**Background**

A service company equips and maintains vegetable greenhouses and builds its own field equipment. Its growers move picked crates from the plant rows to the packing shed by hand. The company wants a stand-on electric tow tractor that also drives itself, with two harvest trolleys. The trolleys must also run on the heating pipes between the rows.

**Goals**

- Tow 1,000 kg in all, trolleys included, at 1.1 m/s or more on straights, and start on a 1% slope.
- Carry a standing driver of 100 kg on a step no higher than 250 mm, or run fixed routes without a driver.
- Work an eight-hour shift on one charge, driving a third of the time.
- Carry 300 kg on each trolley, in at least four tapered crates of 600 x 400 mm (base 550 x 355 mm).
- Let one person uncouple a trolley and push it onto the pipes.
- Stop before it touches a person, even one lying on the floor (ISO 3691-4).

**Constraints**

- 60 trains a year, in the middle price range.
- Train no longer than 6.5 m, wider than 950 mm in any position of its wheels, or higher than 1.4 m. Unladen mass 700 kg at most, for transport between sites.
- Route bends of 2.8 m radius; dips of 15 mm in the concrete.
- Pipes of 51 mm diameter, 550 mm between centres, lying on the path with ends that slope down to it.
- It must also tow the growers' own carts: 22 mm eye, 210 mm above the floor, give or take 25 mm.
- Air up to 40 °C, humid, with wet leaves and fertiliser.
- The maker is a sheet-metal and machining shop. The volume pays only for simple tools, and large blanks don't fit its deburring drum.

**Design reasoning**

**What the load asks of one tyre**

I allow 425 kg for the tractor, 100 kg for the driver and 1,000 kg towed. With 4% rolling resistance on small wheels and a 1% slope, the pull is 1,525 x 9.81 x 0.05 = 748 N. At 1.29 m/s that is 965 W at the wheel.

**Where the weight and the drive go**

A step of 250 mm leaves no room for batteries under the driver, so they stand ahead of him. That decides the driven axle. Without a driver aboard, two driven rear wheels would carry only about 100 kg and grip with 0.5 x 100 x 9.81 = 490 N, less than the 699 N needed then. One driven and steered wheel under the nose carries an estimated 3,150 N and grips with 1,575 N.

Three wheels always stand, but the tractor can lean. Two sprung castors under the front corners run 4 mm clear of a level floor. In a dip they press with 500 N each at most. Swung forward, they leave the drive wheel 3,150 - 2 x 500 x 913/775 = 1,970 N, which on a dry floor still grips with 985 N against the pull of 748 N.

**A drive that turns within 170 mm**

A motor lying beside the wheel would reach at least 35 + 180 + 50 = 265 mm from the steering axis with its brake, and the battery bulkhead is 182 mm away. So the motor stands upright, through the 160 mm bore of a crossed roller bearing.

A spur pair (23:92) and a bevel pair (9:63) give 28:1. The motor's 5 N m becomes 5 x 28 x 0.9 = 126 N m, or about 1,090 N at the 230 mm wheel, against 748 N. The drive's peak of 310 N m gives 2,700 N, which sizes the hitch. The wheel is rated 1,120 kg and the slewing bearing 173 kN static, both far above the load.

Turning the standing tyre takes about 0.7 x 3,150 x √(0.07²/8) = 55 N m. A 400 W servo, a 35:1 reducer and a 20:123 ring give 1.27 x 215 x 0.9 = 245 N m at 84°/s. The driver's head has no mechanical link to the wheel: a two-channel sensor reads its angle, and a preloaded spring returns it to the centre.

**Stopping for someone on the floor**

A scanner at waist or knee height misses a person lying down. A safety scanner therefore hangs head down through a notch in the base plate and looks out under the bumper, 80 mm above the floor. A small scanner in the front slot only slows the train early.

The brake could hold 8 x 28 / 0.115 = 1,950 N, but the tyre slips at 1,575 N. With 216 N of rolling resistance, taken at only 2% to be safe, and 140 N of slope against it, the train slows at 1,651 / 1,425 = 1.16 m/s². It needs 0.20 m to react and 0.72 m to brake. With 0.15 m of allowances that makes 1.07 m on a dry floor. On a wet one I expect the tyre to slip at 0.3 x 3,150 = 945 N. The train then slows at only 1,021 / 1,425 = 0.72 m/s² and needs about 1.5 m in all. In a wet dip the drive wheel may keep only 1,970 N and slip at 591 N. With 240 N of rolling resistance and 140 N of slope against it, that leaves 691 / 1,425 = 0.485 m/s², and the train needs 0.20 + 1.72 + 0.15 = 2.07 m. So the stop field is 2.2 m at full speed and, by the same sum, 0.7 m at 0.6 m/s and 0.2 m at 0.15 m/s. With the drive wheel 15 mm down in a dip, the scan still clears the floor by 14 mm at the end of the longest field. The foam bumper, with 13 mm of travel and two switches, is the last resort.

The routes are marked with magnetic tape and tags, because foliage changes too much from week to week for a map of outlines.

**Trolleys that follow and climb the pipes**

Fixed wheels at a trolley's rear end would sit 2.0 m behind its hitch. In the 2.8 m bend the first trolley's hook would then run on a radius of 1.72 m, and the second trolley could not follow. With fixed wheels in the middle, 1.16 m behind the hitch, the second hitch settles at 51°, and the frames meet at 60°. Castors carry the four corners. The middle wheels are set 5 mm lower, so the trolley also turns on the spot.

The treads of flanged rollers hang 40 mm above the floor, so a 51 mm pipe lifts the castors by 11 mm and the middle wheels by 6 mm. On four rollers a laden trolley puts 395 x 9.81 / 4 = 970 N on each. The 20 mm axle bears 970 x 40 / 785 = 49 MPa, and twice that when the trolley rocks on two rollers.

One level holds three crates, so a rack above takes two more. The hitch is a 20 mm drop pin in two jaws 78 mm apart. A 12.7 mm eye floats 32 mm up and down, which covers the growers' carts. At 2,700 N in mid-span the pin bears 2,700 x 86 / 4 / 785 = 74 MPa.

**Power, leads and wet air**

Lithium cells would save weight that the drive wheel can use. Four 12 V, 100 Ah gel blocks weigh 124 kg, put about 80 kg of it on that wheel and hold 4.8 kWh. Level driving at full load draws 598 N x 1.29 / 0.8 = 964 W. A third of that and 60 W for controls, over eight hours, is 3.1 kWh.

The steered unit's leads are gripped on top of the brake and run to a hanger in a free loop, so ±90° of steering twists them gently. The head's two leads run down its hollow shaft. Battery leads pass the bulkhead in grommets, behind a 100 A fuse. The controller board sits under a gasketed hood, since the wheel well is open.

**What sixty a year pays for**

- The chassis and most covers and brackets are S235 sheet, laser-cut and bent. This asks for few gauges, one radius for each gauge's tight bends, and flat blanks.
- Trolley frames are mainly sawn tube, mitred at the corners and welded in a jig.
- Only three pieces get tools. The gear case is sand cast round one core, the ABS deck is vacuum formed, and the foam bumper is moulded on its steel carrier.
- Gears are hobbed, and all but the steering ring are hardened. Shafts are turned, and their bearing seats ground. The aluminium lid and reducer mount are milled.
- Motors, brake, reducer, bevel set, bearings, wheels, castors, roller tracks, tiller head, scanners, switchgear and batteries are bought.
- Small plates that a hand meets are tumbled. Large ones are brushed by hand, which costs bench time.

**Assembly and access**

The electrical plate and the safety scanner go into the chassis first. The drive unit is built on the bench, lowered onto two uprights and held by six M12 bolts. Front band, bumper, deck, console, front shell, batteries and rear cover follow in that order. With two screws out, the front shell lifts off its studs. The battery plug is pulled through a hand hole in the rear cover.

**Check against the brief**

- Tow 1,000 kg, 1% slope: met by calculation, 1,090 N against 748 N, except in a wet dip. There the tyre grips with only 591 N: missed, so the stabilisers need softer springs or the drive wheel more weight.
- Speed: met on straights, 1.29 m/s against 1.1 m/s. The trolleys have no brakes and could push the light tail aside in a stop, so bends are limited to 0.6 m/s. That only shortens the slide: with the first hitch at 30°, a dry stop pushes sideways with about 1,000 x 1.16 x sin 30° = 580 N, against 490 N of grip at the rear without a driver. The trolleys need brakes before release.
- Step: met, 229 of 250 mm with the mat on it. Driver: the platform's strength under 100 kg has still to be worked out.
- Driverless routes: provided for; to be tested.
- Shift: 3.1 of 4.8 kWh; to be tested.
- Trolley load and crates: five crates, met. The 300 kg is to be proved by a load test. Crates can't roll off the ends; they are handed in between the hoops' legs.
- One person: uncoupling met, with one clip, one washer and one pin; pushing onto the pipes to be tested.
- Person detection and ISO 3691-4: missed beside the trolleys, which have no sensors and cut into bends. Before release, safety scanners must cover both sides of the whole train, in bends and with the growers' carts too. Where they fit within 950 mm, and how their fields follow the trolleys or carts round a bend, has still to be worked out; the model has no side scanners. Ahead of the tractor: to be tested on site. The 2.2 m stop field covers the 2.07 m worked out for a wet dip, but the wet grip of 0.3 is an estimate. Before release, braking tests on the wettest floor and in dips must bear out the stop fields for all speeds, and any that falls short must be lengthened.
- Length: met, 5.85 of 6.5 m. Height: met when empty, 1.26 of 1.4 m. Crates on the rack stand 1.14 m up and may be only 260 mm high; the buyer must tell us their height. Width: met, 832 mm over the bumper and about 850 mm with castors swung out.
- Mass: budget 560 kg. The summed pieces come nearer 610 kg, still under 700 kg; to be weighed.
- Bends: met, 51° of 60°. Dips: met on a dry floor, as the stabilisers use 14 of their 18 mm.
- Cart eyes: met, for eyes up to 28 mm thick. Pipes: the rollers fit, but a lifted castor can swing against the pipe: it reaches in to 247 mm from the middle, the pipe out to 300 mm. The castors need swivel locks; then to be tested.
- Heat, damp and fertiliser: most steel is coated or plated and the board sealed; to be tested.
- Price: not costed.

Two more weak spots remain. A dead tractor can be pushed only with the front shell off and a helper holding the brake lever. And the tractor leans, by an estimated 4.5°, before the stabilisers stop it. Both stay open: the brake needs a release that one person can work from outside, and the margin against tipping with a driver aboard must be worked out.

design.py (build123d, millimetres) builds the pieces and their assembly, and ends with product, the parts list, where each made piece names the folder of its shop programs. Its other words: bodies: what moves as one, the first standing still; joins: how the copies of a body hold; joints: a tree, each at 0 in the pose drawn; stops: copies that meet at the end of a range; couples: gears, screws, belts and cables; rolls: how it runs on the floor; springs: their two ends; cables: drawn only; order: each copy with the way it comes from, and how far; show: about six seconds of the product at work; along: threaded on before the wire is fixed; window: a spring in windows of both bodies; carries: the load of its use; yearly: how many are made in a year; spec: the ratings, loads, sizes and flows of such a product; drives: what moves each axis; tools: tool points with their payload; unit: two parts of one bought reducer or screw. Part 1 of 7:

FILE: design.py
"""Greenhouse tugger AGV with two harvest trolleys. The tractor faces -y, the trolleys follow at +y."""

import math
from functools import cache

from build123d import *


# ---------------------------------------------------------------- stock and standards
SKIN, SHEET, WALL, PLATE, STOUT, SLAB, THICK = 1.9, 3.04, 4.76, 7.94, 9.53, 12.7, 15.88  # steel gauges
BEND = {SKIN: 2, SHEET: 3.2, WALL: 6, PLATE: 10}  # inside bend radius of each gauge
EDGE_BREAK, HAND_D = 0.3, 90  # large blanks that a hand meets are brushed on both faces after cutting; the smallest hole that a hand passes
PITCH = {3: 0.5, 4: 0.7, 5: 0.8, 6: 1, 8: 1.25, 10: 1.5, 12: 1.75, 16: 2}  # metric coarse
CLEAR = {3: 3.4, 4: 4.5, 5: 5.5, 6: 6.6, 8: 9, 10: 11, 12: 13.5}  # clearance holes
CORE = {3: 2.5, 4: 3.3, 5: 4.2, 6: 5, 8: 6.8, 10: 8.5, 12: 10.2}  # tap drills
BUTTON_HOLE = 22.3  # IEC 60947-5-1 panel hole
UP, DOWN, LEFT, RIGHT, FORE, AFT = (0, 0, 1), (0, 0, -1), (-1, 0, 0), (1, 0, 0), (0, -1, 0), (0, 1, 0)
SIDES = (-1, 1)
LOW, HIGH = (Align.CENTER, Align.CENTER, Align.MIN), (Align.CENTER, Align.CENTER, Align.MAX)


def sin(degrees):
    return math.sin(math.radians(degrees))


def cos(degrees):
    return math.cos(math.radians(degrees))


def tan(degrees):
    return math.tan(math.radians(degrees))


def polar(radius, angles, x=0):
    return [(x + radius * cos(a), radius * sin(a)) for a in angles]


def both(*angles):
    return [s * a for a in angles for s in SIDES]


def grid(across, along):
    return [(i * across / 2, j * along / 2) for i in SIDES for j in SIDES]


def level(spots, z):
    return [(x, y, z) for x, y in spots]


# ---------------------------------------------------------------- bought units, to their data sheets
REAR_D, REAR_W, REAR_HUB, REAR_BORE, REAR_SEAT, REAR_WIDE, REAR_BOSS, REAR_RIM = 150, 50, 60, 20, 47, 14, 57, 130  # rear wheel
REAR_WALL, REAR_RIBS = 6.0, 6
CASTOR_D, CASTOR_W, CASTOR_H, CASTOR_PL, CASTOR_PW, CASTOR_PT, CASTOR_HX, CASTOR_HY = 100, 32, 128, 100, 85, 3, 80, 60  # castor
CASTOR_HOLE, CASTOR_OFF, CASTOR_HUB, CASTOR_AXLE, CASTOR_T, CASTOR_RACE, CASTOR_RH = 9, 38, 44, 10, 2.5, 64, 10
STABILISER_D, STABILISER_H, STABILISER_T = 80, 120, 4  # spring-loaded castor under the same top plate
SWING_L, SWING_UP, SWING_ANGLE, SWING_PLAY = 52, 42, 20, 0.2  # its swing arm, from the pivot to the wheel and up to the spring; the wheel rises 18
SWING_SPRING, SWING_SEAT = (28, 4, 52), (19, 3)  # outside, wire and fitted length; 59 long when free, 29 N/mm: 165 N at the wheel, rising to 500 N
MIDDLE_D, MIDDLE_W, MIDDLE_HUB, MIDDLE_BORE, MIDDLE_ROLLERS, MIDDLE_SEAT, MIDDLE_BOSS, MIDDLE_RIM = 200, 50, 58, 20, 12, 30, 43, 158  # middle wheel
MIDDLE_WALL, MIDDLE_RIBS = 5.0, 8
BRAKE_OD, BRAKE_L, BRAKE_PCD, BRAKE_HOLE, BRAKE_SLEEVE, BRAKE_FLANGE, BRAKE_DISC, BRAKE_PLATE = 103, 49.8, 90, 5.3, 9, 7, 7, 6  # brake
BRAKE_GAP, BRAKE_BORE, BRAKE_KEY, BRAKE_KH, BRAKE_HUB, BRAKE_HL, BRAKE_WIRE = 0.2, 19, 6, 2.8, 30, 20, 1.6
RELEASE_Z, RELEASE_L, RELEASE_ANGLE, YOKE_H = 40, 125, 12, 10  # its hand release, which has no latch
RETURN_X, RETURN_Z, RETURN_D, RETURN_WIRE, RETURN_PIN = 70, (4, 34), 10, 1, 7.6  # the lever's return spring is 36 long when free: it lifts with 0.65 N m, ten times the lever's weight
KEY_BEZEL, KEY_RIM, KEY_FACE, KEY_TALL, KEY_PANEL, KEY_BLOCKS, KEY_DEPTH = 30, 9, 19, 42, 2, 3, 45  # key switch
KEY_PITCH = 10  # its two-pole contact blocks
CLIP_D, CLIP_L, CLIP_PIN = 4, 78, 20  # R-clip

# ---------------------------------------------------------------- tractor body
HALF = 390  # half the body's width
INSIDE = HALF - WALL
SKIRT_Z, PLATFORM_Z = 127, 220
FRONT_Y, BACK_Y, TAIL_Y = -225, 428, 900  # front at the skirt, rear of the hood, rear of the platform
LEAN, CORNER = 5.4, 90  # the front leans back; radius of its corners
SEAM = 106  # from the front to the side walls' edge
GAP, DECK_GAP = 0.5, 1.5  # between covers; round the plastic deck, which grows in the sun
DECK_Z, SLOPE, DECK_T = 882, 12, 4  # the deck's height at y = 0, its slope and its sheet
CROWN, BACK_LEAN, WAIST_Z, WAIST = 60, 11, 666, 900  # the hood's rear: top radius, lean, where and how it turns upright
BAND_Z, SLOT_Z, SLOT_Y = 340, (226, 314), -150  # black band, and the scanner's slot in it
BAND_HALF, SLOT_HALF, SHELL_HALF, SHELL_FOOT = 378.5, 369, 381, 208  # on the corners the shell runs down past the band's ends
FRONT = Plane((0, FRONT_Y, SKIRT_Z), RIGHT, (0, sin(LEAN), cos(LEAN)))  # z runs up the leaning front
FACE = Plane((0, FRONT_Y, SKIRT_Z), RIGHT, (0, -cos(LEAN), sin(LEAN)))  # z stands out of it
DECK = Plane((0, 0, DECK_Z), RIGHT, (0, -sin(SLOPE), cos(SLOPE)))


def front_y(z, inset=0):
    return FRONT_Y + (z - SKIRT_Z) * tan(LEAN) + inset / cos(LEAN)


def on_deck(s, above=0):
    """y and z of the place s up the deck's slope."""
    return s * cos(SLOPE) - above * sin(SLOPE), DECK_Z + s * sin(SLOPE) + above * cos(SLOPE)


def brow(inset, above=0):
    """How far up the slope the deck meets the front."""
    y, z = on_deck(0, above)
    return (front_y(z, inset) - y) / (cos(SLOPE) - sin(SLOPE) * tan(LEAN))


def back_y(z):
    return BACK_Y - max(z - WAIST_Z, 0) * tan(BACK_LEAN)


RIDGE = back_y(DECK_Z) / (cos(SLOPE) + sin(SLOPE) * tan(BACK_LEAN))  # where deck and rear would meet
DECK_END = RIDGE - CROWN * tan((90 + SLOPE - BACK_LEAN) / 2) - 6
TRAY_W, TRAY_S, TRAY_DEEP, TRAY_DRAFT = 370, (-90, 32), 12, 20  # the hollow round the stop button
STOP_S = -36
NOTCH_W, NOTCH_S = 340, 215  # opening under the console
LAMP_X, LAMP_UP, LAMP_W, LAMP_H, LAMP_SCREWS = 215, 462, 97, 51, 114  # lamps, measured up the front
STRIP_W, STRIP_H, STRIP_NECK, STRIP_T, STRIP_WAIST = 572, 82, 63, 8, (132, 163)
STRIP_RIM, RIM_T = 7, 2  # the rim that stands round its field
NAME_W, NAME_FOOT, NAME_UP, NAME_T = 246, 208, (628, 723), 2
SCANNER_Y, SCANNER_SCREWS = -182, 40
LUG_W, LUG_H, LUG_HOLE = 32, 40, 19  # tapped tabs that take the covers' screws
BAND_LUG, SHELL_LUGS, COVER_LUGS = 58, (270, 680), (280, 555, 845)
LATCHES, LIFT = [(x, 205) for x in both(250)], 25  # with these two screws out, the shell lifts off its four studs
PILLAR_W, PILLAR_UP = 32, (30, 725)
LOUVRES, LOUVRE_W, LOUVRE_H, LOUVRE_PITCH, LOUVRE_Z = 8, 8, 70, 18, 285  # 44 cm2 in and out for the batteries' air
CONSOLE_HALF, CONSOLE_Z, CONSOLE_R = 282, 1020, 60
CONSOLE_Y, CONSOLE_LOW = (144, 192, 415), 858  # foot and top of its front, its rear; its lower edge
FOOT_W, FOOT_S, FOOT_SCREWS = 40, (165, 305), (190, 285)
FOOT_X = CONSOLE_HALF - SHEET - FOOT_W / 2
RISER_D, RISER_HOLE, CONSOLE_LIFT = 24, 34, WALL - DECK_T  # steel spacers carry the console through the deck, which stays free under it
DASH_Z, KEY_X, DISPLAY_X, SOCKET_X = 912, 190, -140, -232  # on the console's rear
DISPLAY_W, DISPLAY_H, DISPLAY_SCREWS, SOCKET_D, SOCKET_SCREWS = 72, 40, 88, 30, 44

# ---------------------------------------------------------------- chassis
DRIVE_Y, REAR_Y, REAR_X = 40, 815, 325  # steering axis, rear wheels
BASE_Z, BASE_END, WELL_R = SKIRT_Z + SLAB, 290, 175
STABILISER_X, STABILISER_Y, STABILISER_Z = 285, -60, SKIRT_Z - SHEET
BULK_Y, BULK_Z = 222, 860
BULK_BACK = BULK_Y + SHEET
PLUG_AT, PLUG_SCREWS, POLES = (-215, 828), [(10, 0), (32, 0)], 11  # both screws hold the truck's half
PLUG_PULL, HAND_HOLE = 25, ((-240, 803), (130, 70))  # the battery's half is pulled by its handle, through the rear cover
GROMMETS = [(-70, PLUG_AT[1] + POLES), (-110, PLUG_AT[1] - POLES), (150, 180)]  # plus, minus, mat
UPRIGHT_X, UPRIGHT_L, SHELF_HALF, SHELF_L = 222, 300, 295, 330
SHELF_BOLTS = [(s * 272, y) for s in SIDES for y in (-115, 0, 115)]
RIB_Y, STRINGER_X = 560, 95
HANGER_S, HANGER_Z, HANGER_W = 55, 740, 50  # holds the upper end of the steered unit's cable loop
CELL_L, CELL_W, CELL_H, CELL_Y, CELL_ROOM, CELL_GAP = 330, 172, 220, 317, 3, 8  # 12 V 100 Ah block, sold within 2; room at each lip, air between two
CELL_X = (CELL_L + CELL_GAP) / 2
PACKING_L, PACKING_H, PACKING_T, PACKING_Z = 140, 10, CELL_GAP / 2, 3  # sponge strips round each block's foot take up that room
POST_X, POST_Y, POST_H, POST_D = 130, 55, 14, (18, 20)  # minus stands at -x, the thicker plus at +x
TIERS, LEDGE_END, LEDGE_LIP, TRAY_LIP = (PLATFORM_Z, 535), 417, 32, 14
CELL_Z = [z + SKIN for z in TIERS]
TIE_X, TIE_Y, TIE_L, CLAMP_W, CLAMP_H, CLAMP_L = 350, CELL_Y, 270, 30, 20, 730
LINK_X, LINK_Y, LINK_D = 358, 360, 30  # cable ways through the battery shelf
MAT_W, MAT_L, MAT_T, MAT_Y, MAT_LEAD = 420, 360, 9, 640, (150, 490)
MAT_LEAD_D = 20
MAT_SCREWS = [(x, MAT_Y + y) for x, y in grid(MAT_W - 30, MAT_L - 30)]
FORK_L, FORK_BOLTS = 150, (-55, 55)
FORK_Z = PLATFORM_Z - WALL - SLAB
HITCH_Y, HITCH_Z, JAW_GAP, PIN_D, PIN_L, PIN_HOLE, EYE_D = 975, 210, 78, 20, 110, 99, 22  # 20 mm pin in a 22 mm eye, which floats 32 up and down
BOW_W, BOW_H, BOW_D, PIN_HEAD = 100, 55, 8, 12  # the pin's handle
HITCH_W, HITCH_EDGES, HITCH_MID = 170, (-39, 94), 168
HITCH_BOLTS = grid(130, 42)
FEELER_Y, FEELER_Z, FEELER_W, FEELER_FOOT, FEELER_SCREWS = 208, 38, 200, 36, 64  # floor sensors' brackets, from the steering axis; each is wider than its sensor and shields it
FEELER_BOLTS = both(28, 84)
# The safety scanner hangs head down through a notch in the base plate, beside the guide sensor. It looks out under the bumper, low enough for a person who lies on the floor
SAFETY_X, SAFETY_Y, SAFETY_PLAY = 182, -180, 0.4
SAFETY_W, SAFETY_R, SAFETY_H, SAFETY_HOOD, SAFETY_HOOD_D = 80, 6, 86, (42, 78), (76, 64)  # its housing; its window, measured from the foot, with the scan plane in the middle
SAFETY_SCREWS, SAFETY_THREAD, SAFETY_SOCKET = grid(60, 44), 10, 30  # M5 in its foot; M12 socket on its back, IEC 61076-2-101
SAFETY_PEGS, SAFETY_PEG_H = [(x, 22) for x in both(15)], 2.5  # two pegs of 5 on its foot locate it, one way round
SAFETY_LEDGE, SAFETY_TAIL, SAFETY_BOLTS = 8, 23, [(x, 53) for x in both(25)]  # its bracket lies on the base plate beside the notch, and is screwed down behind it

# ---------------------------------------------------------------- bumper
BUMPER_ROWS = [(100, 416, -358, -274), (122, 415, -357, -273), (142, 414, -349, -269), (165, 413, -325, -257), (188, 411, -291, -238), (207, 408, -258, -218)]  # z, half width, nose, shoulder
BUMPER_WING, BUMPER_BACK, BUMPER_CORNER = -24, -238, 30
BUMPER_TRAVEL = FRONT_Y - BUMPER_BACK
ROD_X, ROD_Z, ROD_D, ROD_HOLE, CARRIER_L, CARRIER_H = 265, 162, 19.05, 34, 590, 50
GUIDE_Y, GUIDE_W, GUIDE_L, GUIDE_H = -160, 56, 70, 46
GUIDE_SCREWS = grid(40, 44)
TAIL_GUIDE_Y, TAIL_GUIDE_L, TAIL_GUIDE_H, TAIL_SCREWS = 50, 30, 56, [(x, 0) for x in both(20)]  # far enough back that a push on a corner can't jam the rods
BUSH_BORE, BUSH_D, BUSH_L = 20, 23, 20  # PTFE-lined; 0.95 of play on the rod takes up how the four blocks stray on the welded base
FLAG_W, FLAG_UP = 36, 22  # each switch looks at a flag on its rod's end, and loses it after 2 of the travel
SPRING_L = GUIDE_Y - GUIDE_L / 2 - BUMPER_BACK
ROD_L = TAIL_GUIDE_Y + TAIL_GUIDE_L / 2 - BUMPER_BACK
SWITCH_L, SWITCH_GAP = 42, 0.8  # the gap is set by the switch's thread

# ---------------------------------------------------------------- steered drive unit, about the steering axis
WHEEL_D, WHEEL_W, WHEEL_PCD = 230, 70, 76
AXLE_Z = WHEEL_D / 2
SPUR_M, SPUR_TEETH, SPUR_SHIFT, SPUR_Z = 1.5, (23, 92), 0.5, (258, 278)
BEVEL_M, BEVEL_TEETH, BEVEL_FACE, BEVEL_SHIFT = 2.5, (9, 63), 25, 0.45  # flanks bear 950 MPa at rated pull, 1,270 under the brake
RING_M, RING_TEETH, BACKLASH = 2.5, (20, 123), 0.12
SPUR_X, STEER_X = SPUR_M * sum(SPUR_TEETH) / 2, -RING_M * sum(RING_TEETH) / 2
SPUR_RATIO, BEVEL_RATIO, RING_RATIO, REDUCER_RATIO = SPUR_TEETH[1] / SPUR_TEETH[0], BEVEL_TEETH[1] / BEVEL_TEETH[0], RING_TEETH[1] / RING_TEETH[0], 35
HUB_X, SEAL_X, CUP_X, CROWN_X, CLIP_X, CONE_X, COVER_X = (-22, -10, 4), 7, 20, (40, 84), 85, 111, 120  # along the wheel shaft
# DIN 988 rings, chosen on assembly. Under the pinion's bearing one sets its mounting distance, one each side of the crown wheel the backlash, one behind the cover's cup and one in the lid the end play.
SHIM, CROWN_SHIM = 0.5, 1
STEP_X = CROWN_X[0] + 1, CONE_X  # the wheel shaft's shoulders
TRACK_D, SEAL_D, CUP_D, REGISTER_D, COVER_D, COVER_T, COVER_PCD = 45, 62, 68, 166, 196, 10, 181
GRIP, SNUG, SLIDE, PLAY = 0.03, 0.01, 0.02, 0.12  # interference of taper and of ball bearings; play of outer rings that are pushed in by hand, and of the large registers
CHAMBER_R, CASE_WALL, TOWER_R, THROAT_D = 81, 8, 33, 41
SEAT_Z, PAN_Z, CASE_Z, CASE_FLANGE = 204, 252, 286, 13  # pinion bearing's shoulder, floor and top of the spur chamber
PAN_FLOOR, SUMP_D, SUMP_Z = 15, 30, 245  # the floor carries the wheel's moment from the tower to the flange; it is sunk under the motor's end screw
PINION_SEAT, PINION_BEARING = 47 + SLIDE, 20.6  # a double-row 3204 next to the teeth, a 6204 in the lid
PAN_R, RIM_W, SWING_R = (24, 73.5), 25, 170  # spur chamber round motor pinion and spur wheel; its flange, cut back to swing 12 clear of the bulkhead
CASE_SCREWS = polar(PAN_R[1] + 16, both(52, 87, 122), SPUR_X) + polar(PAN_R[0] + 16, both(140))
CASE_DOWELS, JACK_HOLES = polar(PAN_R[1] + 16, both(70), SPUR_X), polar(PAN_R[1] + 16, both(104), SPUR_X)  # two M8 in the latter lift the lid off its dowels
COVER_SCREWS = polar(COVER_PCD / 2, both(22.5, 67.5, 112.5, 157.5))
WHEEL_BOLTS = polar(WHEEL_PCD / 2, range(0, 360, 72))
OIL_PLUGS = polar(69, (180, 110))  # drain, and filler at the level: the bevel pair dips in oil, the spur pair above its sealed bearing is packed with grease
DOWEL_SEAT, DOWEL_SHANK, DIAMOND_PLAY = 7.98, 12, 0.04  # of each pair of dowels one is a diamond pin, whose relieved head takes up 0.08 either way in their distance
DIAMOND_SEAT, DIAMOND_DEPTH, CHIP_ROOM = 5.99, 12.3, 0.2  # the diamond pin's head is shut in between the case's face and the end of a blind hole in the lid
LID_Z, LID_R, PILOT_D, PILOT_H, TOP_BEARING_Z = 310, 140, 152, 3, 287
LID_SCREWS = polar(125, both(65, 115, 160))
RING_FACE, RING_H = 20, 22
SLEW_D, SLEW_OD, SLEW_B, SLEW_PITCH, SLEW_ROLLER, SLEW_SINK = 160, 295, 35, 227.5, 14, 10.8  # bolted crossed roller bearing
SLEW_INNER, SLEW_OUTER = polar(92, range(0, 360, 30)), polar(135, range(15, 360, 30))
SLEW_Z, RECESS = LID_Z + RING_H, 3
SHELF_Z = SLEW_Z + SLEW_B - RECESS
SHELF_TOP = SHELF_Z + THICK
STEER_RANGE, STEER_STOP, DOG = 90, 95, (0, -92)
ZERO_SCREWS = [(-18, -150), (18, -150)]
MOTOR_Z, MOTOR_W, MOTOR_L, MOTOR_PILOT, MOTOR_FLANGE = LID_Z + PILOT_H, 110, 180, 95, 12  # 110 mm servo flange
MOTOR_SCREWS, BRAKE_SCREWS = polar(65, both(45, 135)), polar(BRAKE_PCD / 2, (90, 210, 330))
MOTOR_SHAFT, MOTOR_SHAFT_L, MOTOR_KEY_L, MOTOR_NECK, PINION_WAY = 19, 55, 40, 25, 44  # its catalogue shaft, with a key of 6 and an M6 in the end
SHAFT_END, SHAFT_SHOULDER = MOTOR_Z - MOTOR_SHAFT_L, MOTOR_Z - 4
GLANDS, GLAND_D = [(-20, -66), (20, -66), (0, -95)], (20, 16, 16)  # power, encoder and brake cables are gripped here, on top of the brake
MOUNT_Z, MOUNT_FLOOR, MOUNT_X, MOUNT_W = 336, 10, (-35, 29), 120
MOUNT_SCREWS = [(x, y) for x in (-20, 14) for y in both(46)]
GUARD_X, GUARD_HALF, GUARD_Z = (-35, 22, 35), 32, 299  # round the steering pinion: its back, its edge at the ring, its edge at the lid
REDUCER_Z, REDUCER_D, REDUCER_L, SERVO_L = MOUNT_Z + MOUNT_FLOOR, 60, 92, 115  # 60 mm servo flange
REDUCER_SCREWS, SERVO_SCREWS = polar(26, both(45, 135)), polar(35, both(45, 135))

# ---------------------------------------------------------------- control head
HEAD_Y, FLANGE_D, FLANGE_T, HEAD_RANGE = 295, 136, 12, 60
BARREL_D, BARREL_Z, BARREL_LIP = 70, 965, 5
FLANGE_SCREWS, BARREL_SCREWS = polar(55, range(30, 360, 60)), polar(29.5, (60, 180, 300))
BARREL_DOWELS, DOWEL_DEPTH, BARREL_SEATS = polar(29.5, both(120)), 8.5, (3.99, 2.99)  # dowel and diamond pin are pressed into the head plate
COLUMN_W, COLUMN_Y, COLUMN_Z, COLUMN_SET, STEM_D, STEM_Z = 76, (260, 328), 1033, 1057, 22, 1067
TILT, NECK, ARM = 25, (345, 1099), (-20, 17, 45)  # the head's slope and root; the arm's underside, top and length in the head
HEAD = Plane((0, *NECK), RIGHT, (0, -sin(TILT), cos(TILT)))
HEAD_ROWS = [(0, 84, -28, 23), (28, 86, -30, 30), (130, 84, -34, 34), (190, 82, -32, 31), (238, 70, -22, 22)]  # along, width, underside, top
LOOP = [(100, 40), (154, 62), (174, 108), (156, 156), (112, 177), (70, 180)]  # middle of a grip
GRIP_D, ROCKER_S, ROCKER_D, ROCKER_X, ROCKER_RANGE, HORN_S = 33, 180, 58, (44, 68), 35, 158
HEAD_SCREWS = [(-24, 25), (24, 25)]
LEVER_Z, LEVER_HUB, LEVER_R, LEVER_W, LEVER_L = 895, 25, 50, 22, 56
LEVER_SET, LEVER_SCREWS = LEVER_Z + THICK / 2, [(*way, 0) for way in polar(1, both(135))]
DOGS = {8: 5.5, 10: 7}  # ISO 4028 points, which reach into the shaft's wall
STOP_R, STOP_D, STOP_L = 55, 18, 50
HEAD_STOPS = polar(STOP_R, both(HEAD_RANGE + math.degrees(math.asin((LEVER_W + STOP_D) / 2 / STOP_R))))
HEAD_PLATE_Z, SENSOR_H, ROTOR_COLLAR, ROTOR_SCREWS = BARREL_Z - SLAB, 12, 9, [(*way, 0) for way in polar(1, both(135))]
DRUM_D = 46  # runs in damping grease of 100 Pa s between the sealed bearings, so the head returns without swinging
# The centring spring's legs cross. Each rests on its anchor with 0.85 N m, 4.5 N at a grip, and the lever's pin lifts one or the other
COIL_R, COIL_WIRE, COIL_TURNS, COIL_PITCH, COIL_FREE, LEG_L, SPRING_Z, ANCHOR_X, PEG_D = 15.5, 2.8, 4, 3, -35, 78, 912.4, 72, 6  # free, it is 35 degrees less wound
LEG_ANGLE = math.degrees(math.asin((COIL_R + (COIL_WIRE + PEG_D) / 2) / LEVER_R))
ANCHORS = [(ANCHOR_X, y) for y in both((ANCHOR_X - LEVER_R) * tan(LEG_ANGLE))]

# ---------------------------------------------------------------- electrics
PANEL_W, PANEL_Z, PANEL_Y, EAR = 690, (545, 860), BULK_Y - STOUT - WALL, 3
PANEL_SCREWS = [(s * 330, z) for s in SIDES for z in (560, 845)]
UNITS = {  # x and z on the plate; width, height and depth; screws
    "Traction drive": ((-215, 645), (180, 130, 60), grid(196, 100)),
    "Steering drive": ((-235, 780), (130, 80, 40), grid(146, 56)),
    "Contactor": ((-45, 640), (56, 70, 62), [(-36, 0), (36, 0)]),
    "Precharge module": ((-25, 750), (36, 76, 32), [(0, -46), (0, 46)]),
    "Converter": ((72, 610), (110, 64, 36), [(-63, 0), (63, 0)]),
    "Radio": ((285, 785), (56, 70, 26), [(0, -43), (0, 43)]),
}
RAIL_AT, RAIL_L, RELAY_X, FUSES_X = (242, 630), 190, 36, -59  # 35 mm rail, EN 60715
BOARD_AT, BOARD_W, BOARD_H, BOARD_T, BOARD_LIFT = (125, 770), 160, 100, 1.6, 10
BOARD_SCREWS = grid(BOARD_W - 10, BOARD_H - 10)
HOOD_W, HOOD_H, HOOD_DEEP, HOOD_WALL, HOOD_RIM, HOOD_FOOT = 168, 112, 50, 3, 16, 5  # inside the board's sealed hood; its wall and flange
HOOD_SCREWS = [(x, y) for x in (-HOOD_W / 2 + 10, 0, HOOD_W / 2 - 10) for y in both(HOOD_H / 2 + 11)] + [(x, 0) for x in both(HOOD_W / 2 + 11)]
GASKET_W, GASKET_T, GROOVE, SOCKET_HOLE, SOCKET_TAIL, SOCKET_FACE = 4, 3, (1.5, 6.5, 2), 16.2, 15, 4  # the groove's edges from the inside, and its depth; M12 panel sockets
ANTENNA_AT, ANTENNA_SIZE, ANTENNA_WINDOW = (UNITS["Radio"][0][0], 0), (22, 80, 6), (120, 130)  # stuck under the ABS deck, in a window of the steel top plate
HORN_AT, HORN_SCREWS = (335, 20), [(0, -38), (0, 38)]

# ---------------------------------------------------------------- trolley, about the middle of its front on the floor
CART_Y, CART_PITCH, CART_L, CART_HALF = 1220, 2245, 1815, 285
TUBE, TUBE_WALL, TUBE_R, FRAME_Z, LIP_T, BEAM_W = 50, 2, 3, 160, 5, 30
LIP_R = 0.5  # edges of the flat bar as rolled; its sawn ends are filed
BED_Z, RIM_Z = FRAME_Z + TUBE, FRAME_Z + 2 * TUBE
CROSS, CROSS_Y, SPINE_H, VENT_X, VENT_D = 30, (640, 1230, 1605), 20, -80, 13
VENT_WAYS = (FORE, FORE, AFT)
STEP_Y = 1432  # front of the beam under the end plate
BEAM_Y = (BEAM_W / 2, STEP_Y + BEAM_W / 2, CART_L - BEAM_W / 2)
STEP_SCREWS, PILOT = both(220), 4.1
TRACK_X, TRACK_Y, TRACK_L, TRACK_W, TRACK_H = 258, 32, 1394, 40, 34
TRACK_ROLLERS, TRACK_PITCH, TRACK_ROLLER, TRACK_TOP = 38, 35, 30, 44  # tapered 600 x 400 crates ride crosswise on all three; the rim stands 6 over the rollers and guides their base
# Crates don't roll off the ends, where rim and hoops keep them. Each is handed between the hoops' legs narrow side first (400 in 575), and turned on the bed; at the shed they are lifted off the side.
TRACK_SCREWS = (TRACK_Y + 26, TRACK_Y + TRACK_L - 10)
CASTOR_X, CASTOR_Y, CASTOR_BOLTS = 335, (130, 1755), grid(CASTOR_HY, CASTOR_HX)
OUTRIGGER_X, OUTRIGGER_W, OUTRIGGER_Z = (242, 380), 110, (182, 157)
OUTRIGGER_SLOT = (327, 154), (72, 8)
OUTRIGGER_FALL = math.degrees(math.atan2(OUTRIGGER_Z[0] - OUTRIGGER_Z[1], OUTRIGGER_X[1] - CART_HALF))
MID_Y, MID_X = 915, 306
MID_BOLTS, MID_BOLT_Z, MID_DROP = both(45), FRAME_Z + TUBE / 2, 8  # in use the middle wheels are set 5 below the castors; they are drawn level
SLEEVE_D, SLEEVE_WALL = 16, 2.5  # welded through the side tubes round those bolts
PIPE_Y, PIPE_Z, PIPE_TRACK, PIPE_AXLE = (290, 1505), 84, 550, 20  # for heating pipes 550 apart
ROLLER_D, ROLLER_FLANGE, ROLLER_L, ROLLER_X = 88, 130, 76, PIPE_TRACK / 2 - 39  # the flanges clear 51 mm pipes by 2
ROLLER_SEAT, ROLLER_BEARING, ROLLER_SINK, SUPPORT_T = 41.92, 12, 13, 2  # two sealed 6004, whose inner rings are clamped on a spacer
BEARINGS_X = ROLLER_X + ROLLER_SINK - ROLLER_BEARING, ROLLER_X + ROLLER_L - ROLLER_SINK
ROLLER_END, ROLLER_SPACER = BEARINGS_X[1] + ROLLER_BEARING, (25, 2, ROLLER_L - 2 * ROLLER_SINK)
AXLE_HALF = ROLLER_END - 1
ROLLER_WASHER, ROLLER_CAP_D, HUB_CAP_D = 4, 46, 40  # a cap shields each roller's outer bearing, and a like washer holds each middle wheel
SOCKET, SOCKET_Y, SOCKET_Z, SOCKET_BOLTS = 30, (30, 1410), (165, 262), (186, 248)
HOOP_D, HOOP_WALL, HOOP_R, HOOP_X, HOOP_TOP_X, HOOP_KNEE, HOOP_Z = 25, 1.5, 60, CART_HALF + SOCKET / 2, 189, 800, 1085
HOOP = [(HOOP_X, SOCKET_Y[0], SOCKET_Z[0]), (HOOP_X, SOCKET_Y[0], HOOP_KNEE), (HOOP_TOP_X, 55, HOOP_Z), (HOOP_TOP_X, 1725, HOOP_Z),
        (HOOP_X, 1765, HOOP_KNEE), (HOOP_X, SOCKET_Y[1], HOOP_KNEE), (HOOP_X, SOCKET_Y[1], SOCKET_Z[0])]
BRIDGE_Y, BRIDGE_L, BRIDGE_Z, BRIDGE_LIP = (335, 1430), 390, 1090, 22
PAD_X, PAD_D, PAD_H = 135, 60, 40
RACK_HALF, RACK_Y, ANGLE, ANGLE_T, BEARER_W, BEARER_T = 205, (160, 1635), 30, 3, 70, 3  # 404 inside for 600 x 400 crates
LEDGE_W, END_LEDGE_W = 60, 45
RACK_Z = BRIDGE_Z + PAD_H + BEARER_T
CHEEK_Y, CHEEK_L, CHEEK_H, KEEPER, KEEPER_L = (352, 1420), 384, 33, 10, 54
LEDGE_Y, BACKSTOP_Y, BACKSTOP_W, BACKSTOP_H, BACKSTOP_LEAN = 1465, 1570, 224, 126, 12
BACKSTOP_SCREWS, BOSS_W, BOSS_UP, BOSS_T = [(-70, 13), (70, 13)], 204, (6, 112), 8  # the raised panel on its face
WING_DEEP, WING_TOP, WING_KNEE = 36, 14, 40  # its cheeks taper toward the top
BAR_REACH = CART_Y - HITCH_Y
HOOK_Y = CART_PITCH - BAR_REACH


# ---------------------------------------------------------------- sketches and features
def toward(point, way):
    """A place whose z axis points that way."""
    return Location(Plane(tuple(point), z_dir=tuple(way)))


def outline(*corners):
    """The face within corners (x, y) or (x, y, radius)."""
    points, ends, edges = [Vector(c[0], c[1]) for c in corners], [], []
    for k, (corner, p) in enumerate(zip(corners, points)):
        radius = corner[2] if len(corner) > 2 else 0
        a, b = (points[k - 1] - p).normalized(), (points[(k + 1) % len(points)] - p).normalized()
        half = a.get_angle(b) / 2
        reach = radius / tan(half)
        ends.append((p + a * reach, p + (a + b).normalized() * (radius / sin(half) - radius) if radius else None, p + b * reach))
    for (start, middle, end), following in zip(ends, ends[1:] + ends[:1]):
        if middle is not None:
            edges.append(Edge.make_three_point_arc(start, middle, end))
        if (following[0] - end).length > 1e-6:
            edges.append(Edge.make_line(end, following[0]))
    return Face(Wire(edges))


def behind(corners, t):
    """The corners of the line that runs t to the left of the given one."""
    points = [Vector(c[0], c[1]) for c in corners]
    left = [Vector(0, 0, 1).cross(b - a).normalized() for a, b in zip(points, points[1:])]
    shifted = [p + (m + n) * (t / (1 + m.dot(n))) for p, m, n in zip(points, left[:1] + left, left + left[-1:])]
    return [(p.X, p.Y) for p in shifted]


def folded(t, *corners):
    """Section of a bent sheet that lies left of the corners (x, y) or (x, y, inside radius)."""
    near, far = [c[:2] for c in corners], behind(corners, t)
    for k in range(1, len(corners) - 1):
        a, b, c = (Vector(*p[:2]) for p in corners[k - 1:k + 2])
        radius, left = corners[k][2] if len(corners[k]) > 2 else BEND[t], (b - a).cross(c - b).Z > 0
        near[k], far[k] = (*near[k], radius + t * left), (*far[k], radius + t * (not left))
    return outline(*near, *far[::-1])


def half_section(profile):
    """Radius and height of a turned outline that is given as (diameter, z) or (diameter, z, chamfer)."""
    points, out = [Vector(c[0] / 2, c[1]) for c in profile], []
    for k, (corner, p) in enumerate(zip(profile, points)):
        near = (points[k - 1], points[(k + 1) % len(points)])
        out += [p + (q - p).normalized() * corner[2] for q in near] if len(corner) > 2 else [p]
    return [(p.X, p.Y) for p in out]


def turn(profile, plane=Plane.XY, mode=Mode.ADD):
    """Revolves a turned outline about the plane's z axis."""
    revolve(plane * (Plane.XZ * outline(*half_section(profile))), Axis(plane.origin, plane.z_dir), mode=mode)


def holes(d, spots, way, depth):
    with Locations(*[toward(spot, way) for spot in spots]):
        Cylinder(d / 2, depth, align=LOW, mode=Mode.SUBTRACT)


def drilled(d, spots, way, depth):
    """Blind holes that end in the drill's point."""
    holes(d, spots, way, depth)
    with Locations(*[toward(Vector(spot) + Vector(way) * depth, way) for spot in spots]):
        Cone(d / 2, 0, d / 2 / tan(59), align=LOW, mode=Mode.SUBTRACT)


def tapped(d, spots, way, depth):
    """Blind threads, drilled two pitches deeper."""
    drilled(CORE[d], spots, way, depth + 2 * PITCH[d])
    holes(d, spots, way, depth)


def block(x, y, z, mode=Mode.ADD):
    """A box between two values on each axis."""
    with Locations((sum(x) / 2, sum(y) / 2, sum(z) / 2)):
        Box(abs(x[1] - x[0]), abs(y[1] - y[0]), abs(z[1] - z[0]), mode=mode)


def circles(d, spots):
    with Locations(*spots):
        Circle(d / 2, mode=Mode.SUBTRACT)


def break_edges(sheet, t, size):
    """Chamfers both faces of a sheet along its outline and openings; round holes for screws and fittings stay as cut."""
    normals = {}
    for face in sheet.faces():
        for edge in face.edges():
            normals.setdefault(edge, []).append(face.normal_at(edge @ 0.5))
    across = lambda edge: edge.geom_type == GeomType.LINE and abs(edge.length - t) < 0.01
    small = lambda edge: edge.is_closed and edge.length < math.pi * HAND_D
    if size:
        chamfer([edge for edge, (a, *b) in normals.items() if b and a.dot(b[0]) < 0.5 and not across(edge) and not small(edge)], size)


def capsule(first, second, apart):
    """The face round two circles of these radii, the second one further along x."""
    angle = 90 + math.degrees(math.asin((second - first) / apart))
    a, b, c, d = polar(first, (angle, -angle)) + polar(second, (-angle, angle), apart)
    return Face(Wire([Edge.make_three_point_arc(a, (-first, 0), b), Edge.make_line(b, c), Edge.make_three_point_arc(c, (apart + second, 0), d), Edge.make_line(d, a)]))


def flank(module, teeth, shift=0.0, tip=1.0, root=1.25):
    """Radius and half angle of a 20 degree involute tooth, from root to tip."""
    pitch = module * teeth / 2
    base, low, high = pitch * cos(20), pitch + module * (shift - root), pitch + module * (shift + tip)
    involute = lambda r: math.sqrt(max((r / base) ** 2 - 1, 0)) - math.acos(min(base / r, 1))
    half = (module * (math.pi / 2 + 2 * shift * tan(20)) - BACKLASH) / (2 * pitch) + involute(pitch)
    start = max(base, low)
    radii = [low] * (low < base) + [start + (high - start) * f for f in (0, 0.15, 0.4, 0.7, 1)]
    return [(r, math.degrees(half - involute(r))) for r in radii]


def gear(module, teeth, shift):
    """The face of a spur gear with a tooth on +x."""
    side, edges = flank(module, teeth, shift), []
    for k in range(teeth):
        a, step = 360 * k / teeth, 360 / teeth
        rise, fall = [polar(r, [a - h])[0] for r, h in side], [polar(r, [a + h])[0] for r, h in side]
        for points in (rise, fall):
            edges += [Edge.make_line(*points[:2])] * (len(points) > 5)
            edges += [Edge.make_three_point_arc(*points[-5:-2]), Edge.make_three_point_arc(*points[-3:])] if teeth < 40 else [Edge.make_three_point_arc(*points[::2])]
        edges += [Edge.make_line(rise[-1], fall[-1]), Edge.make_line(fall[0], polar(side[0][0], [a + step - side[0][1]])[0])]
    return Face(Wire(edges))


# ---------------------------------------------------------------- chassis: one weldment, powder coated
def nose(half, front, radius, back):
    """Plan of what fills the rounded front."""
    return outline((-half, back), (-half, front, radius), (half, front, radius), (half, back))


@cache
def make_side_wall(edge=EDGE_BREAK):
    with BuildPart() as wall:
        with BuildSketch():
            add(outline((front_y(SKIRT_Z, SEAM), SKIRT_Z), (TAIL_Y, SKIRT_Z, 2), (TAIL_Y, PLATFORM_Z, BEND[WALL] + WALL), (BACK_Y, PLATFORM_Z, 3),
                        (BACK_Y, WAIST_Z, WAIST), (*on_deck(RIDGE), CROWN), on_deck(brow(SEAM))))
        extrude(amount=WALL)
        break_edges(wall.part, WALL, edge)
    return wall.part


FEELER_HOLES = [(x, DRIVE_Y + s * (FEELER_Y + FEELER_FOOT - 12)) for s in SIDES for x in FEELER_BOLTS]
STABILISER_BOLTS = grid(CASTOR_HX, CASTOR_HY)
STABILISER_HOLES = [(s * STABILISER_X + x, STABILISER_Y + y) for s in SIDES for x, y in STABILISER_BOLTS]
GUIDE_HOLES = [(s * ROD_X + x, GUIDE_Y + y) for s in SIDES for x, y in GUIDE_SCREWS]
TAIL_HOLES = [(s * ROD_X + x, TAIL_GUIDE_Y + y) for s in SIDES for x, y in TAIL_SCREWS]
HORN_HOLES = [(HORN_AT[0] + x, HORN_AT[1] + y) for x, y in HORN_SCREWS]
SAFETY_HOLES = [(SAFETY_X + x, SAFETY_Y + y) for x, y in SAFETY_BOLTS]
FEELER_LEADS, FEELER_LEAD_D = [(120, -172), (-150, 195), (SAFETY_X, -62)], 16  # M16 x 1.5 for glands


@cache
def make_base_plate(edge=EDGE_BREAK):
    front, half = front_y(BASE_Z, SKIN + 1), SAFETY_W / 2 + SAFETY_PLAY
    with BuildPart() as plate:
        with BuildSketch() as plan:
            add(nose(INSIDE, front, CORNER, BASE_END))
            with Locations((SAFETY_X, SAFETY_Y - half)):  # the safety scanner slides in from the front
                RectangleRounded(2 * half, 4 * half, SAFETY_R + SAFETY_PLAY, mode=Mode.SUBTRACT)
            fillet(plan.vertices().sort_by_distance((SAFETY_X, front, 0))[:2], 2)
            circles(2 * WELL_R, [(0, DRIVE_Y)])
            circles(FEELER_LEAD_D, FEELER_LEADS)
            circles(6, FEELER_HOLES + GUIDE_HOLES + TAIL_HOLES + HORN_HOLES + SAFETY_HOLES)
            circles(8, STABILISER_HOLES)
        extrude(amount=SLAB)
        break_edges(plate.part, SLAB, edge)
    return plate.part


@cache
def make_platform(edge=EDGE_BREAK):
    with BuildPart() as platform:
        with BuildSketch(Plane.YZ):
            add(folded(WALL, (TAIL_Y, SKIRT_Z), (TAIL_Y, PLATFORM_Z), (BULK_BACK, PLATFORM_Z)))
        extrude(amount=INSIDE, both=True)
        holes(CLEAR[8], [(s * TIE_X, TIE_Y, PLATFORM_Z) for s in SIDES], DOWN, WALL)
        holes(5, level(MAT_SCREWS, PLATFORM_Z), DOWN, WALL)
        holes(MAT_LEAD_D, level([MAT_LEAD], PLATFORM_Z), DOWN, WALL)
        holes(CLEAR[12], [(x, TAIL_Y, HITCH_MID + z) for x, z in HITCH_BOLTS], FORE, WALL)
        break_edges(platform.part, WALL, edge)
    return platform.part


@cache
def make_platform_rib(edge=EDGE_BREAK):
    with BuildPart() as rib:
        with BuildSketch():
            add(outline((-INSIDE, SKIRT_Z), (INSIDE, SKIRT_Z), (INSIDE, PLATFORM_Z - WALL), (-INSIDE, PLATFORM_Z - WALL)))
        extrude(amount=WALL)
        break_edges(rib.part, WALL, edge)
    return rib.part


@cache
def make_stringer(edge=EDGE_BREAK):  # leads the hitch's pull from the tail into the platform
    top, tail = PLATFORM_Z - WALL, TAIL_Y - WALL
    with BuildPart() as stringer:
        with BuildSketch():
            add(outline((RIB_Y, SKIRT_Z), (tail, SKIRT_Z), (tail, top, BEND[WALL] + 2), (RIB_Y, top)))
        extrude(amount=WALL)
        break_edges(stringer.part, WALL, edge)
    return stringer.part


@cache
def make_bulkhead():
    with BuildPart() as bulkhead:
        with BuildSketch():
            add(outline((-INSIDE, BASE_Z), (INSIDE, BASE_Z), (INSIDE, BULK_Z), (-INSIDE, BULK_Z)))
            circles(20, GROMMETS)
        extrude(amount=SHEET)
    return bulkhead.part


@cache
def make_plug_pad():
    with BuildPart() as pad:
        with BuildSketch():
            with Locations((sum(x for x, _ in PLUG_SCREWS) / 2, 0)):
                RectangleRounded(44, 40, 4)
            circles(4, PLUG_SCREWS)
        extrude(amount=STOUT)
    return pad.part


@cache
def make_battery_shelf():
    with BuildPart() as shelf:
        with BuildSketch(Plane.YZ):
            add(folded(WALL, (LEDGE_END, -LEDGE_LIP), (LEDGE_END, 0), (BULK_BACK, 0)))
        extrude(amount=INSIDE, both=True)
        holes(CLEAR[8], [(s * TIE_X, TIE_Y, 0) for s in SIDES], DOWN, WALL)
        holes(LINK_D, [(s * LINK_X, LINK_Y, 0) for s in SIDES], DOWN, WALL)
    return shelf.part


@cache
def make_battery_tray():
    half, deep = CELL_X + CELL_L / 2 + CELL_ROOM + SKIN, CELL_W / 2 + CELL_ROOM + SKIN
    with BuildPart() as tray:
        for plane, reach, width in ((Plane.YZ, deep, half), (Plane.XZ, half, deep)):
            with BuildSketch(plane):
                add(folded(SKIN, (-reach, TRAY_LIP), (-reach, 0), (reach, 0), (reach, TRAY_LIP)))
            extrude(amount=width - 3 * SKIN, both=True)
    return tray.part

FOOT_HOLES = [(s * FOOT_X, y) for s in SIDES for y in FOOT_SCREWS]


def notch():
    return outline((-NOTCH_W / 2, NOTCH_S, 20), (NOTCH_W / 2, NOTCH_S, 20), (NOTCH_W / 2, RIDGE), (-NOTCH_W / 2, RIDGE))


@cache
def make_top_plate():
    with BuildPart() as plate:
        with BuildSketch():
            add(nose(INSIDE, brow(SKIN + GAP, -DECK_T), CORNER, DECK_END))
            add(notch(), mode=Mode.SUBTRACT)
            with Locations((0, sum(TRAY_S) / 2)):  # it bears the deck close round the stop button's hollow
                RectangleRounded(TRAY_W + 20, TRAY_S[1] - TRAY_S[0] + 20, 32, mode=Mode.SUBTRACT)
            with Locations(ANTENNA_AT):
                RectangleRounded(*ANTENNA_WINDOW, 20, mode=Mode.SUBTRACT)
            circles(CLEAR[8], FOOT_HOLES)
        extrude(amount=WALL)
    return plate.part


def washer(bore, d, t):
    with BuildPart() as disc:
        with BuildSketch():
            Circle(d / 2)
            circles(bore, [(0, 0)])
        extrude(amount=t)
    return disc.part


@cache
def make_console_spacer():
    return washer(CLEAR[8], RISER_D, WALL)


@cache
def make_cable_hanger():
    y, z = on_deck(HANGER_S, -DECK_T - WALL)
    with BuildPart() as hanger:
        with BuildSketch(Plane.YZ):
            add(folded(WALL, (DRIVE_Y - HANGER_W / 2, HANGER_Z), (y + (z - HANGER_Z) * tan(SLOPE), HANGER_Z), (y, z)))
        extrude(amount=HANGER_W / 2, both=True)
        holes(LINK_D, [(0, DRIVE_Y, HANGER_Z)], UP, WALL)
    return hanger.part


@cache
def make_upright():
    with BuildPart() as upright:
        with BuildSketch(Plane.XZ):
            add(folded(PLATE, (SHELF_HALF, SHELF_Z), (UPRIGHT_X, SHELF_Z), (UPRIGHT_X, BASE_Z)))
        extrude(amount=UPRIGHT_L / 2, both=True)
        with BuildSketch(Plane.YZ.offset(UPRIGHT_X)):  # hand hole to the gearbox's screws
            with Locations((0, BASE_Z + 90)):
                RectangleRounded(160, 100, 25)
        extrude(amount=PLATE, mode=Mode.SUBTRACT)
        holes(CLEAR[12], level(SHELF_BOLTS[3:], SHELF_Z), DOWN, PLATE)
    return upright.part


LUG_X = HALF - SKIN - LUG_HOLE


@cache
def make_pillar():
    with BuildPart() as pillar:
        with BuildSketch():
            add(outline((INSIDE - PILLAR_W, PILLAR_UP[0], 5), (INSIDE, PILLAR_UP[0]), (INSIDE, PILLAR_UP[1]), (INSIDE - PILLAR_W, PILLAR_UP[1], 5)))
            circles(CLEAR[6] + 1, [(LUG_X, BAND_LUG)])
            with Locations(*[(LUG_X, up + LIFT / 2) for up in SHELL_LUGS]):  # keyholes for the shell's studs
                SlotCenterToCenter(LIFT, 9, 90, mode=Mode.SUBTRACT)
            circles(15, [(LUG_X, up + LIFT) for up in SHELL_LUGS])
        extrude(amount=STOUT / 2, both=True)
    return pillar.part


@cache
def make_lug():
    with BuildPart() as lug:
        with BuildSketch():
            add(outline((LUG_HOLE - LUG_W, -LUG_H / 2, 5), (LUG_HOLE, -LUG_H / 2), (LUG_HOLE, LUG_H / 2), (LUG_HOLE - LUG_W, LUG_H / 2, 5)))
            circles(6, [(0, 0)])
        extrude(amount=-STOUT)
    return lug.part


def fork_plate(t, d):
    with BuildPart() as plate:
        with BuildSketch():
            RectangleRounded(REAR_HUB + 2 * PLATE + 14, FORK_L, 7)
            circles(d, [(0, y) for y in FORK_BOLTS])
        extrude(amount=t)
    return plate.part


@cache
def make_fork_pad():
    return fork_plate(SLAB, 10)


# ---------------------------------------------------------------- stabilisers, rear wheels, hitch, battery clamps
@cache
def make_stabiliser_shim():
    with BuildPart() as shim:
        with BuildSketch():
            RectangleRounded(CASTOR_PL, CASTOR_PW, 8)
            circles(CLEAR[8], STABILISER_BOLTS)
        extrude(amount=SHEET)
    return shim.part


@cache
def make_fork_plate():
    return fork_plate(PLATE, CLEAR[10])


@cache
def make_fork_cheek():
    top = FORK_Z - PLATE - REAR_D / 2
    with BuildPart() as cheek:
        with BuildSketch():
            add(outline((-60, top), (-22, -24, 22), (22, -24, 22), (60, top)))
            circles(20, [(0, 0)])
        extrude(amount=PLATE)
    return cheek.part


FORK_GAP, AXLE_FLATS = REAR_HUB + 0.5, 27  # the wheel slips in with 0.5 of play, which the nut takes up with 300 N; a spanner holds the axle's head
FORK_W = FORK_GAP + 2 * PLATE
REAR_AXLE = [(0, 6), (32, 6, 1), (32, 0), (19.96, 0), (19.96, 1 - FORK_W, 0.6), (13, 1 - FORK_W), (13, -3 - FORK_W), (16, -3 - FORK_W), (16, -25 - FORK_W, 1.5), (0, -25 - FORK_W)]


@cache
def make_rear_axle():
    with BuildPart() as axle:
        turn(REAR_AXLE)
        for side in SIDES:
            block(both(AXLE_FLATS), (side * AXLE_FLATS / 2, side * AXLE_FLATS), (0, REAR_AXLE[0][1]), Mode.SUBTRACT)
    return axle.part


@cache
def make_hitch_plate():
    with BuildPart() as plate:
        with BuildSketch():
            with Locations((0, sum(HITCH_EDGES) / 2)):
                RectangleRounded(HITCH_W, HITCH_EDGES[1] - HITCH_EDGES[0], 8)
            circles(CLEAR[12], HITCH_BOLTS)
        extrude(amount=PLATE)
    return plate.part


def tongue(root, reach, hole, t, tip=28):
    """A plate that tapers from its welded edge to an eye, at the origin."""
    with BuildPart() as plate:
        with BuildSketch():
            add(outline((-root / 2, -reach), (root / 2, -reach), (root / 2, 15 - reach, 10), (tip, -reach / 3, 40), (tip, tip, tip), (-tip, tip, tip), (-tip, -reach / 3, 40), (-root / 2, 15 - reach, 10)))
            circles(hole, [(0, 0)])
        extrude(amount=t)
    return plate.part


@cache
def make_hitch_jaw():
    return tongue(84, HITCH_Y - TAIL_Y - PLATE, PIN_D + 0.5, PLATE)


def box_tube(w, h, length, wall=TUBE_WALL):
    """Along z, about its middle."""
    with BuildPart() as tube:
        with BuildSketch():
            RectangleRounded(w, h, TUBE_R)
            RectangleRounded(w - 2 * wall, h - 2 * wall, TUBE_R - wall, mode=Mode.SUBTRACT)
        extrude(amount=length / 2, both=True)
    return tube.part


@cache
def make_battery_clamp():
    with BuildPart() as clamp:
        add(box_tube(CLAMP_W, CLAMP_H, CLAMP_L))
        holes(CLEAR[8], [(0, CLAMP_H / 2, s * TIE_X) for s in SIDES], FORE, CLAMP_H)
    return clamp.part


@cache
def make_sensor_bracket():
    with BuildPart() as bracket:
        with BuildSketch(Plane.YZ):
            add(folded(WALL, (FEELER_FOOT, SKIRT_Z), (0, SKIRT_Z), (0, FEELER_Z)))
        extrude(amount=FEELER_W / 2, both=True)
        holes(CLEAR[6], [(x, FEELER_FOOT - 12, SKIRT_Z) for x in FEELER_BOLTS], DOWN, WALL)
        holes(CLEAR[4], [(x, 0, FEELER_Z + 10) for x in both(FEELER_SCREWS / 2)], AFT, WALL)
    return bracket.part


@cache
def make_scanner_bracket():
    with BuildPart() as bracket:
        with BuildSketch():
            with Locations((0, SAFETY_TAIL / 2)):
                RectangleRounded(SAFETY_W + 2 * SAFETY_LEDGE, SAFETY_W + SAFETY_TAIL, SAFETY_R)
            circles(CLEAR[5], SAFETY_SCREWS + SAFETY_PEGS)
            circles(CLEAR[6], SAFETY_BOLTS)
        extrude(amount=SHEET)
    return bracket.part


# ---------------------------------------------------------------- covers
def front_section():
    return FRONT * folded(SKIN, (-HALF, SEAM - GAP), (-HALF, 0, CORNER - SKIN), (HALF, 0, CORNER - SKIN), (HALF, SEAM - GAP))


def squared(blank):
    """The front's sheet behind the outer faces of the blank, its edges square as the laser leaves them."""
    outer = nose(HALF, 0, CORNER, 2 * SEAM).outer_wire()
    lies_outside = lambda face: all(outer.distance_to((p.X, p.Y, 0)) < 0.01 for p in (FRONT.to_local_coords(v) for v in [face.center(), *map(Vector, face.vertices())]))
    with BuildPart() as sheet:
        thicken(blank.faces().filter_by(lies_outside), -SKIN)
    return sheet.part


LAMP_HOLES = [(s * LAMP_X + x, LAMP_UP) for s in SIDES for x in both(LAMP_SCREWS / 2)]


@cache
def make_front_shell(edge=EDGE_BREAK):
    with BuildPart() as shell:
        extrude(front_section(), DECK_Z, FRONT.z_dir)
        split(bisect_by=Plane.XY.offset(SHELL_FOOT), keep=Keep.TOP)
        block(both(SHELL_HALF), (FRONT_Y, 0), (SKIRT_Z, BAND_Z + GAP), Mode.SUBTRACT)
        split(bisect_by=DECK, keep=Keep.BOTTOM)
        add(squared(shell.part), mode=Mode.REPLACE)
        with BuildSketch(FACE):
            with Locations(*[(s * LAMP_X, LAMP_UP) for s in SIDES]):
                RectangleRounded(LAMP_W + 2, LAMP_H + 2, 4)
            with Locations(*LAMP_HOLES):
                Circle(CLEAR[3] / 2)
        extrude(amount=-SKIN, mode=Mode.SUBTRACT)
        break_edges(shell.part, SKIN, edge)
    return shell.part


@cache
def make_upper_band(edge=EDGE_BREAK):
    with BuildPart() as band:
        extrude(front_section(), BAND_Z, FRONT.z_dir)
        split(bisect_by=Plane.XY.offset(BAND_Z), keep=Keep.BOTTOM)
        split(bisect_by=Plane.XY.offset(SLOT_Z[1]), keep=Keep.TOP)  # butt welded to the lower band and ground flush
        block(both(BAND_HALF), (FRONT_Y, SLOT_Y + 10), (SKIRT_Z, BAND_Z), Mode.INTERSECT)
        add(squared(band.part), mode=Mode.REPLACE)
        with BuildSketch(FACE):
            with Locations(*LATCHES):
                Circle((CLEAR[6] + 1) / 2)
        extrude(amount=-SKIN, mode=Mode.SUBTRACT)
        break_edges(band.part, SKIN, edge)
    return band.part


@cache
def make_lower_band(edge=EDGE_BREAK):
    with BuildPart() as band:
        extrude(front_section(), BAND_Z, FRONT.z_dir)
        split(bisect_by=Plane.XY.offset(SLOT_Z[1]), keep=Keep.BOTTOM)
        block(both(SLOT_HALF), (FRONT_Y, SLOT_Y), (SLOT_Z[0], BAND_Z), Mode.SUBTRACT)
        for side in SIDES:
            block((side * BAND_HALF, side * (HALF + 1)), (FRONT_Y, 0), (SHELL_FOOT - GAP, BAND_Z), Mode.SUBTRACT)
        add(squared(band.part), mode=Mode.REPLACE)
        with BuildSketch(FACE):
            with Locations(*[(s * ROD_X, ROD_Z - SKIRT_Z) for s in SIDES]):
                Circle(ROD_HOLE / 2)
        extrude(amount=-SKIN, mode=Mode.SUBTRACT)
        break_edges(band.part, SKIN, edge)
    return band.part


SCANNER_HOLES = [(x, SCANNER_Y + y) for x, y in grid(SCANNER_SCREWS, SCANNER_SCREWS)]
SCANNER_LEAD, SCANNER_LEAD_D = (0, SLOT_Z[0] + 22), 14


@cache
def make_scanner_tray(edge=EDGE_BREAK):
    half = HALF - SKIN - 0.2
    with BuildPart() as tray:
        with BuildSketch(Plane.YZ):
            add(folded(SKIN, (FRONT_Y, SLOT_Z[1]), (SLOT_Y, SLOT_Z[1]), (SLOT_Y, SLOT_Z[0]), (FRONT_Y, SLOT_Z[0])))
        extrude(amount=half - 8, both=True)
        for z, way in ((SLOT_Z[0], -1), (SLOT_Z[1], 1)):  # floor and roof follow the band
            with BuildSketch(Plane.XY.offset(z - way)):
                Rectangle(4 * HALF, 4 * HALF)
                add(nose(half, front_y(z + SKIN * (way > 0), SKIN + 0.1), CORNER - SKIN, 0), mode=Mode.SUBTRACT)
            extrude(amount=way * 2 * SKIN, mode=Mode.SUBTRACT)
        holes(CLEAR[3], level(SCANNER_HOLES, SLOT_Z[0]), DOWN, SKIN)
        holes(SCANNER_LEAD_D, [(SCANNER_LEAD[0], SLOT_Y, SCANNER_LEAD[1])], AFT, SKIN)
        break_edges(tray.part, SKIN, edge)
    return tray.part
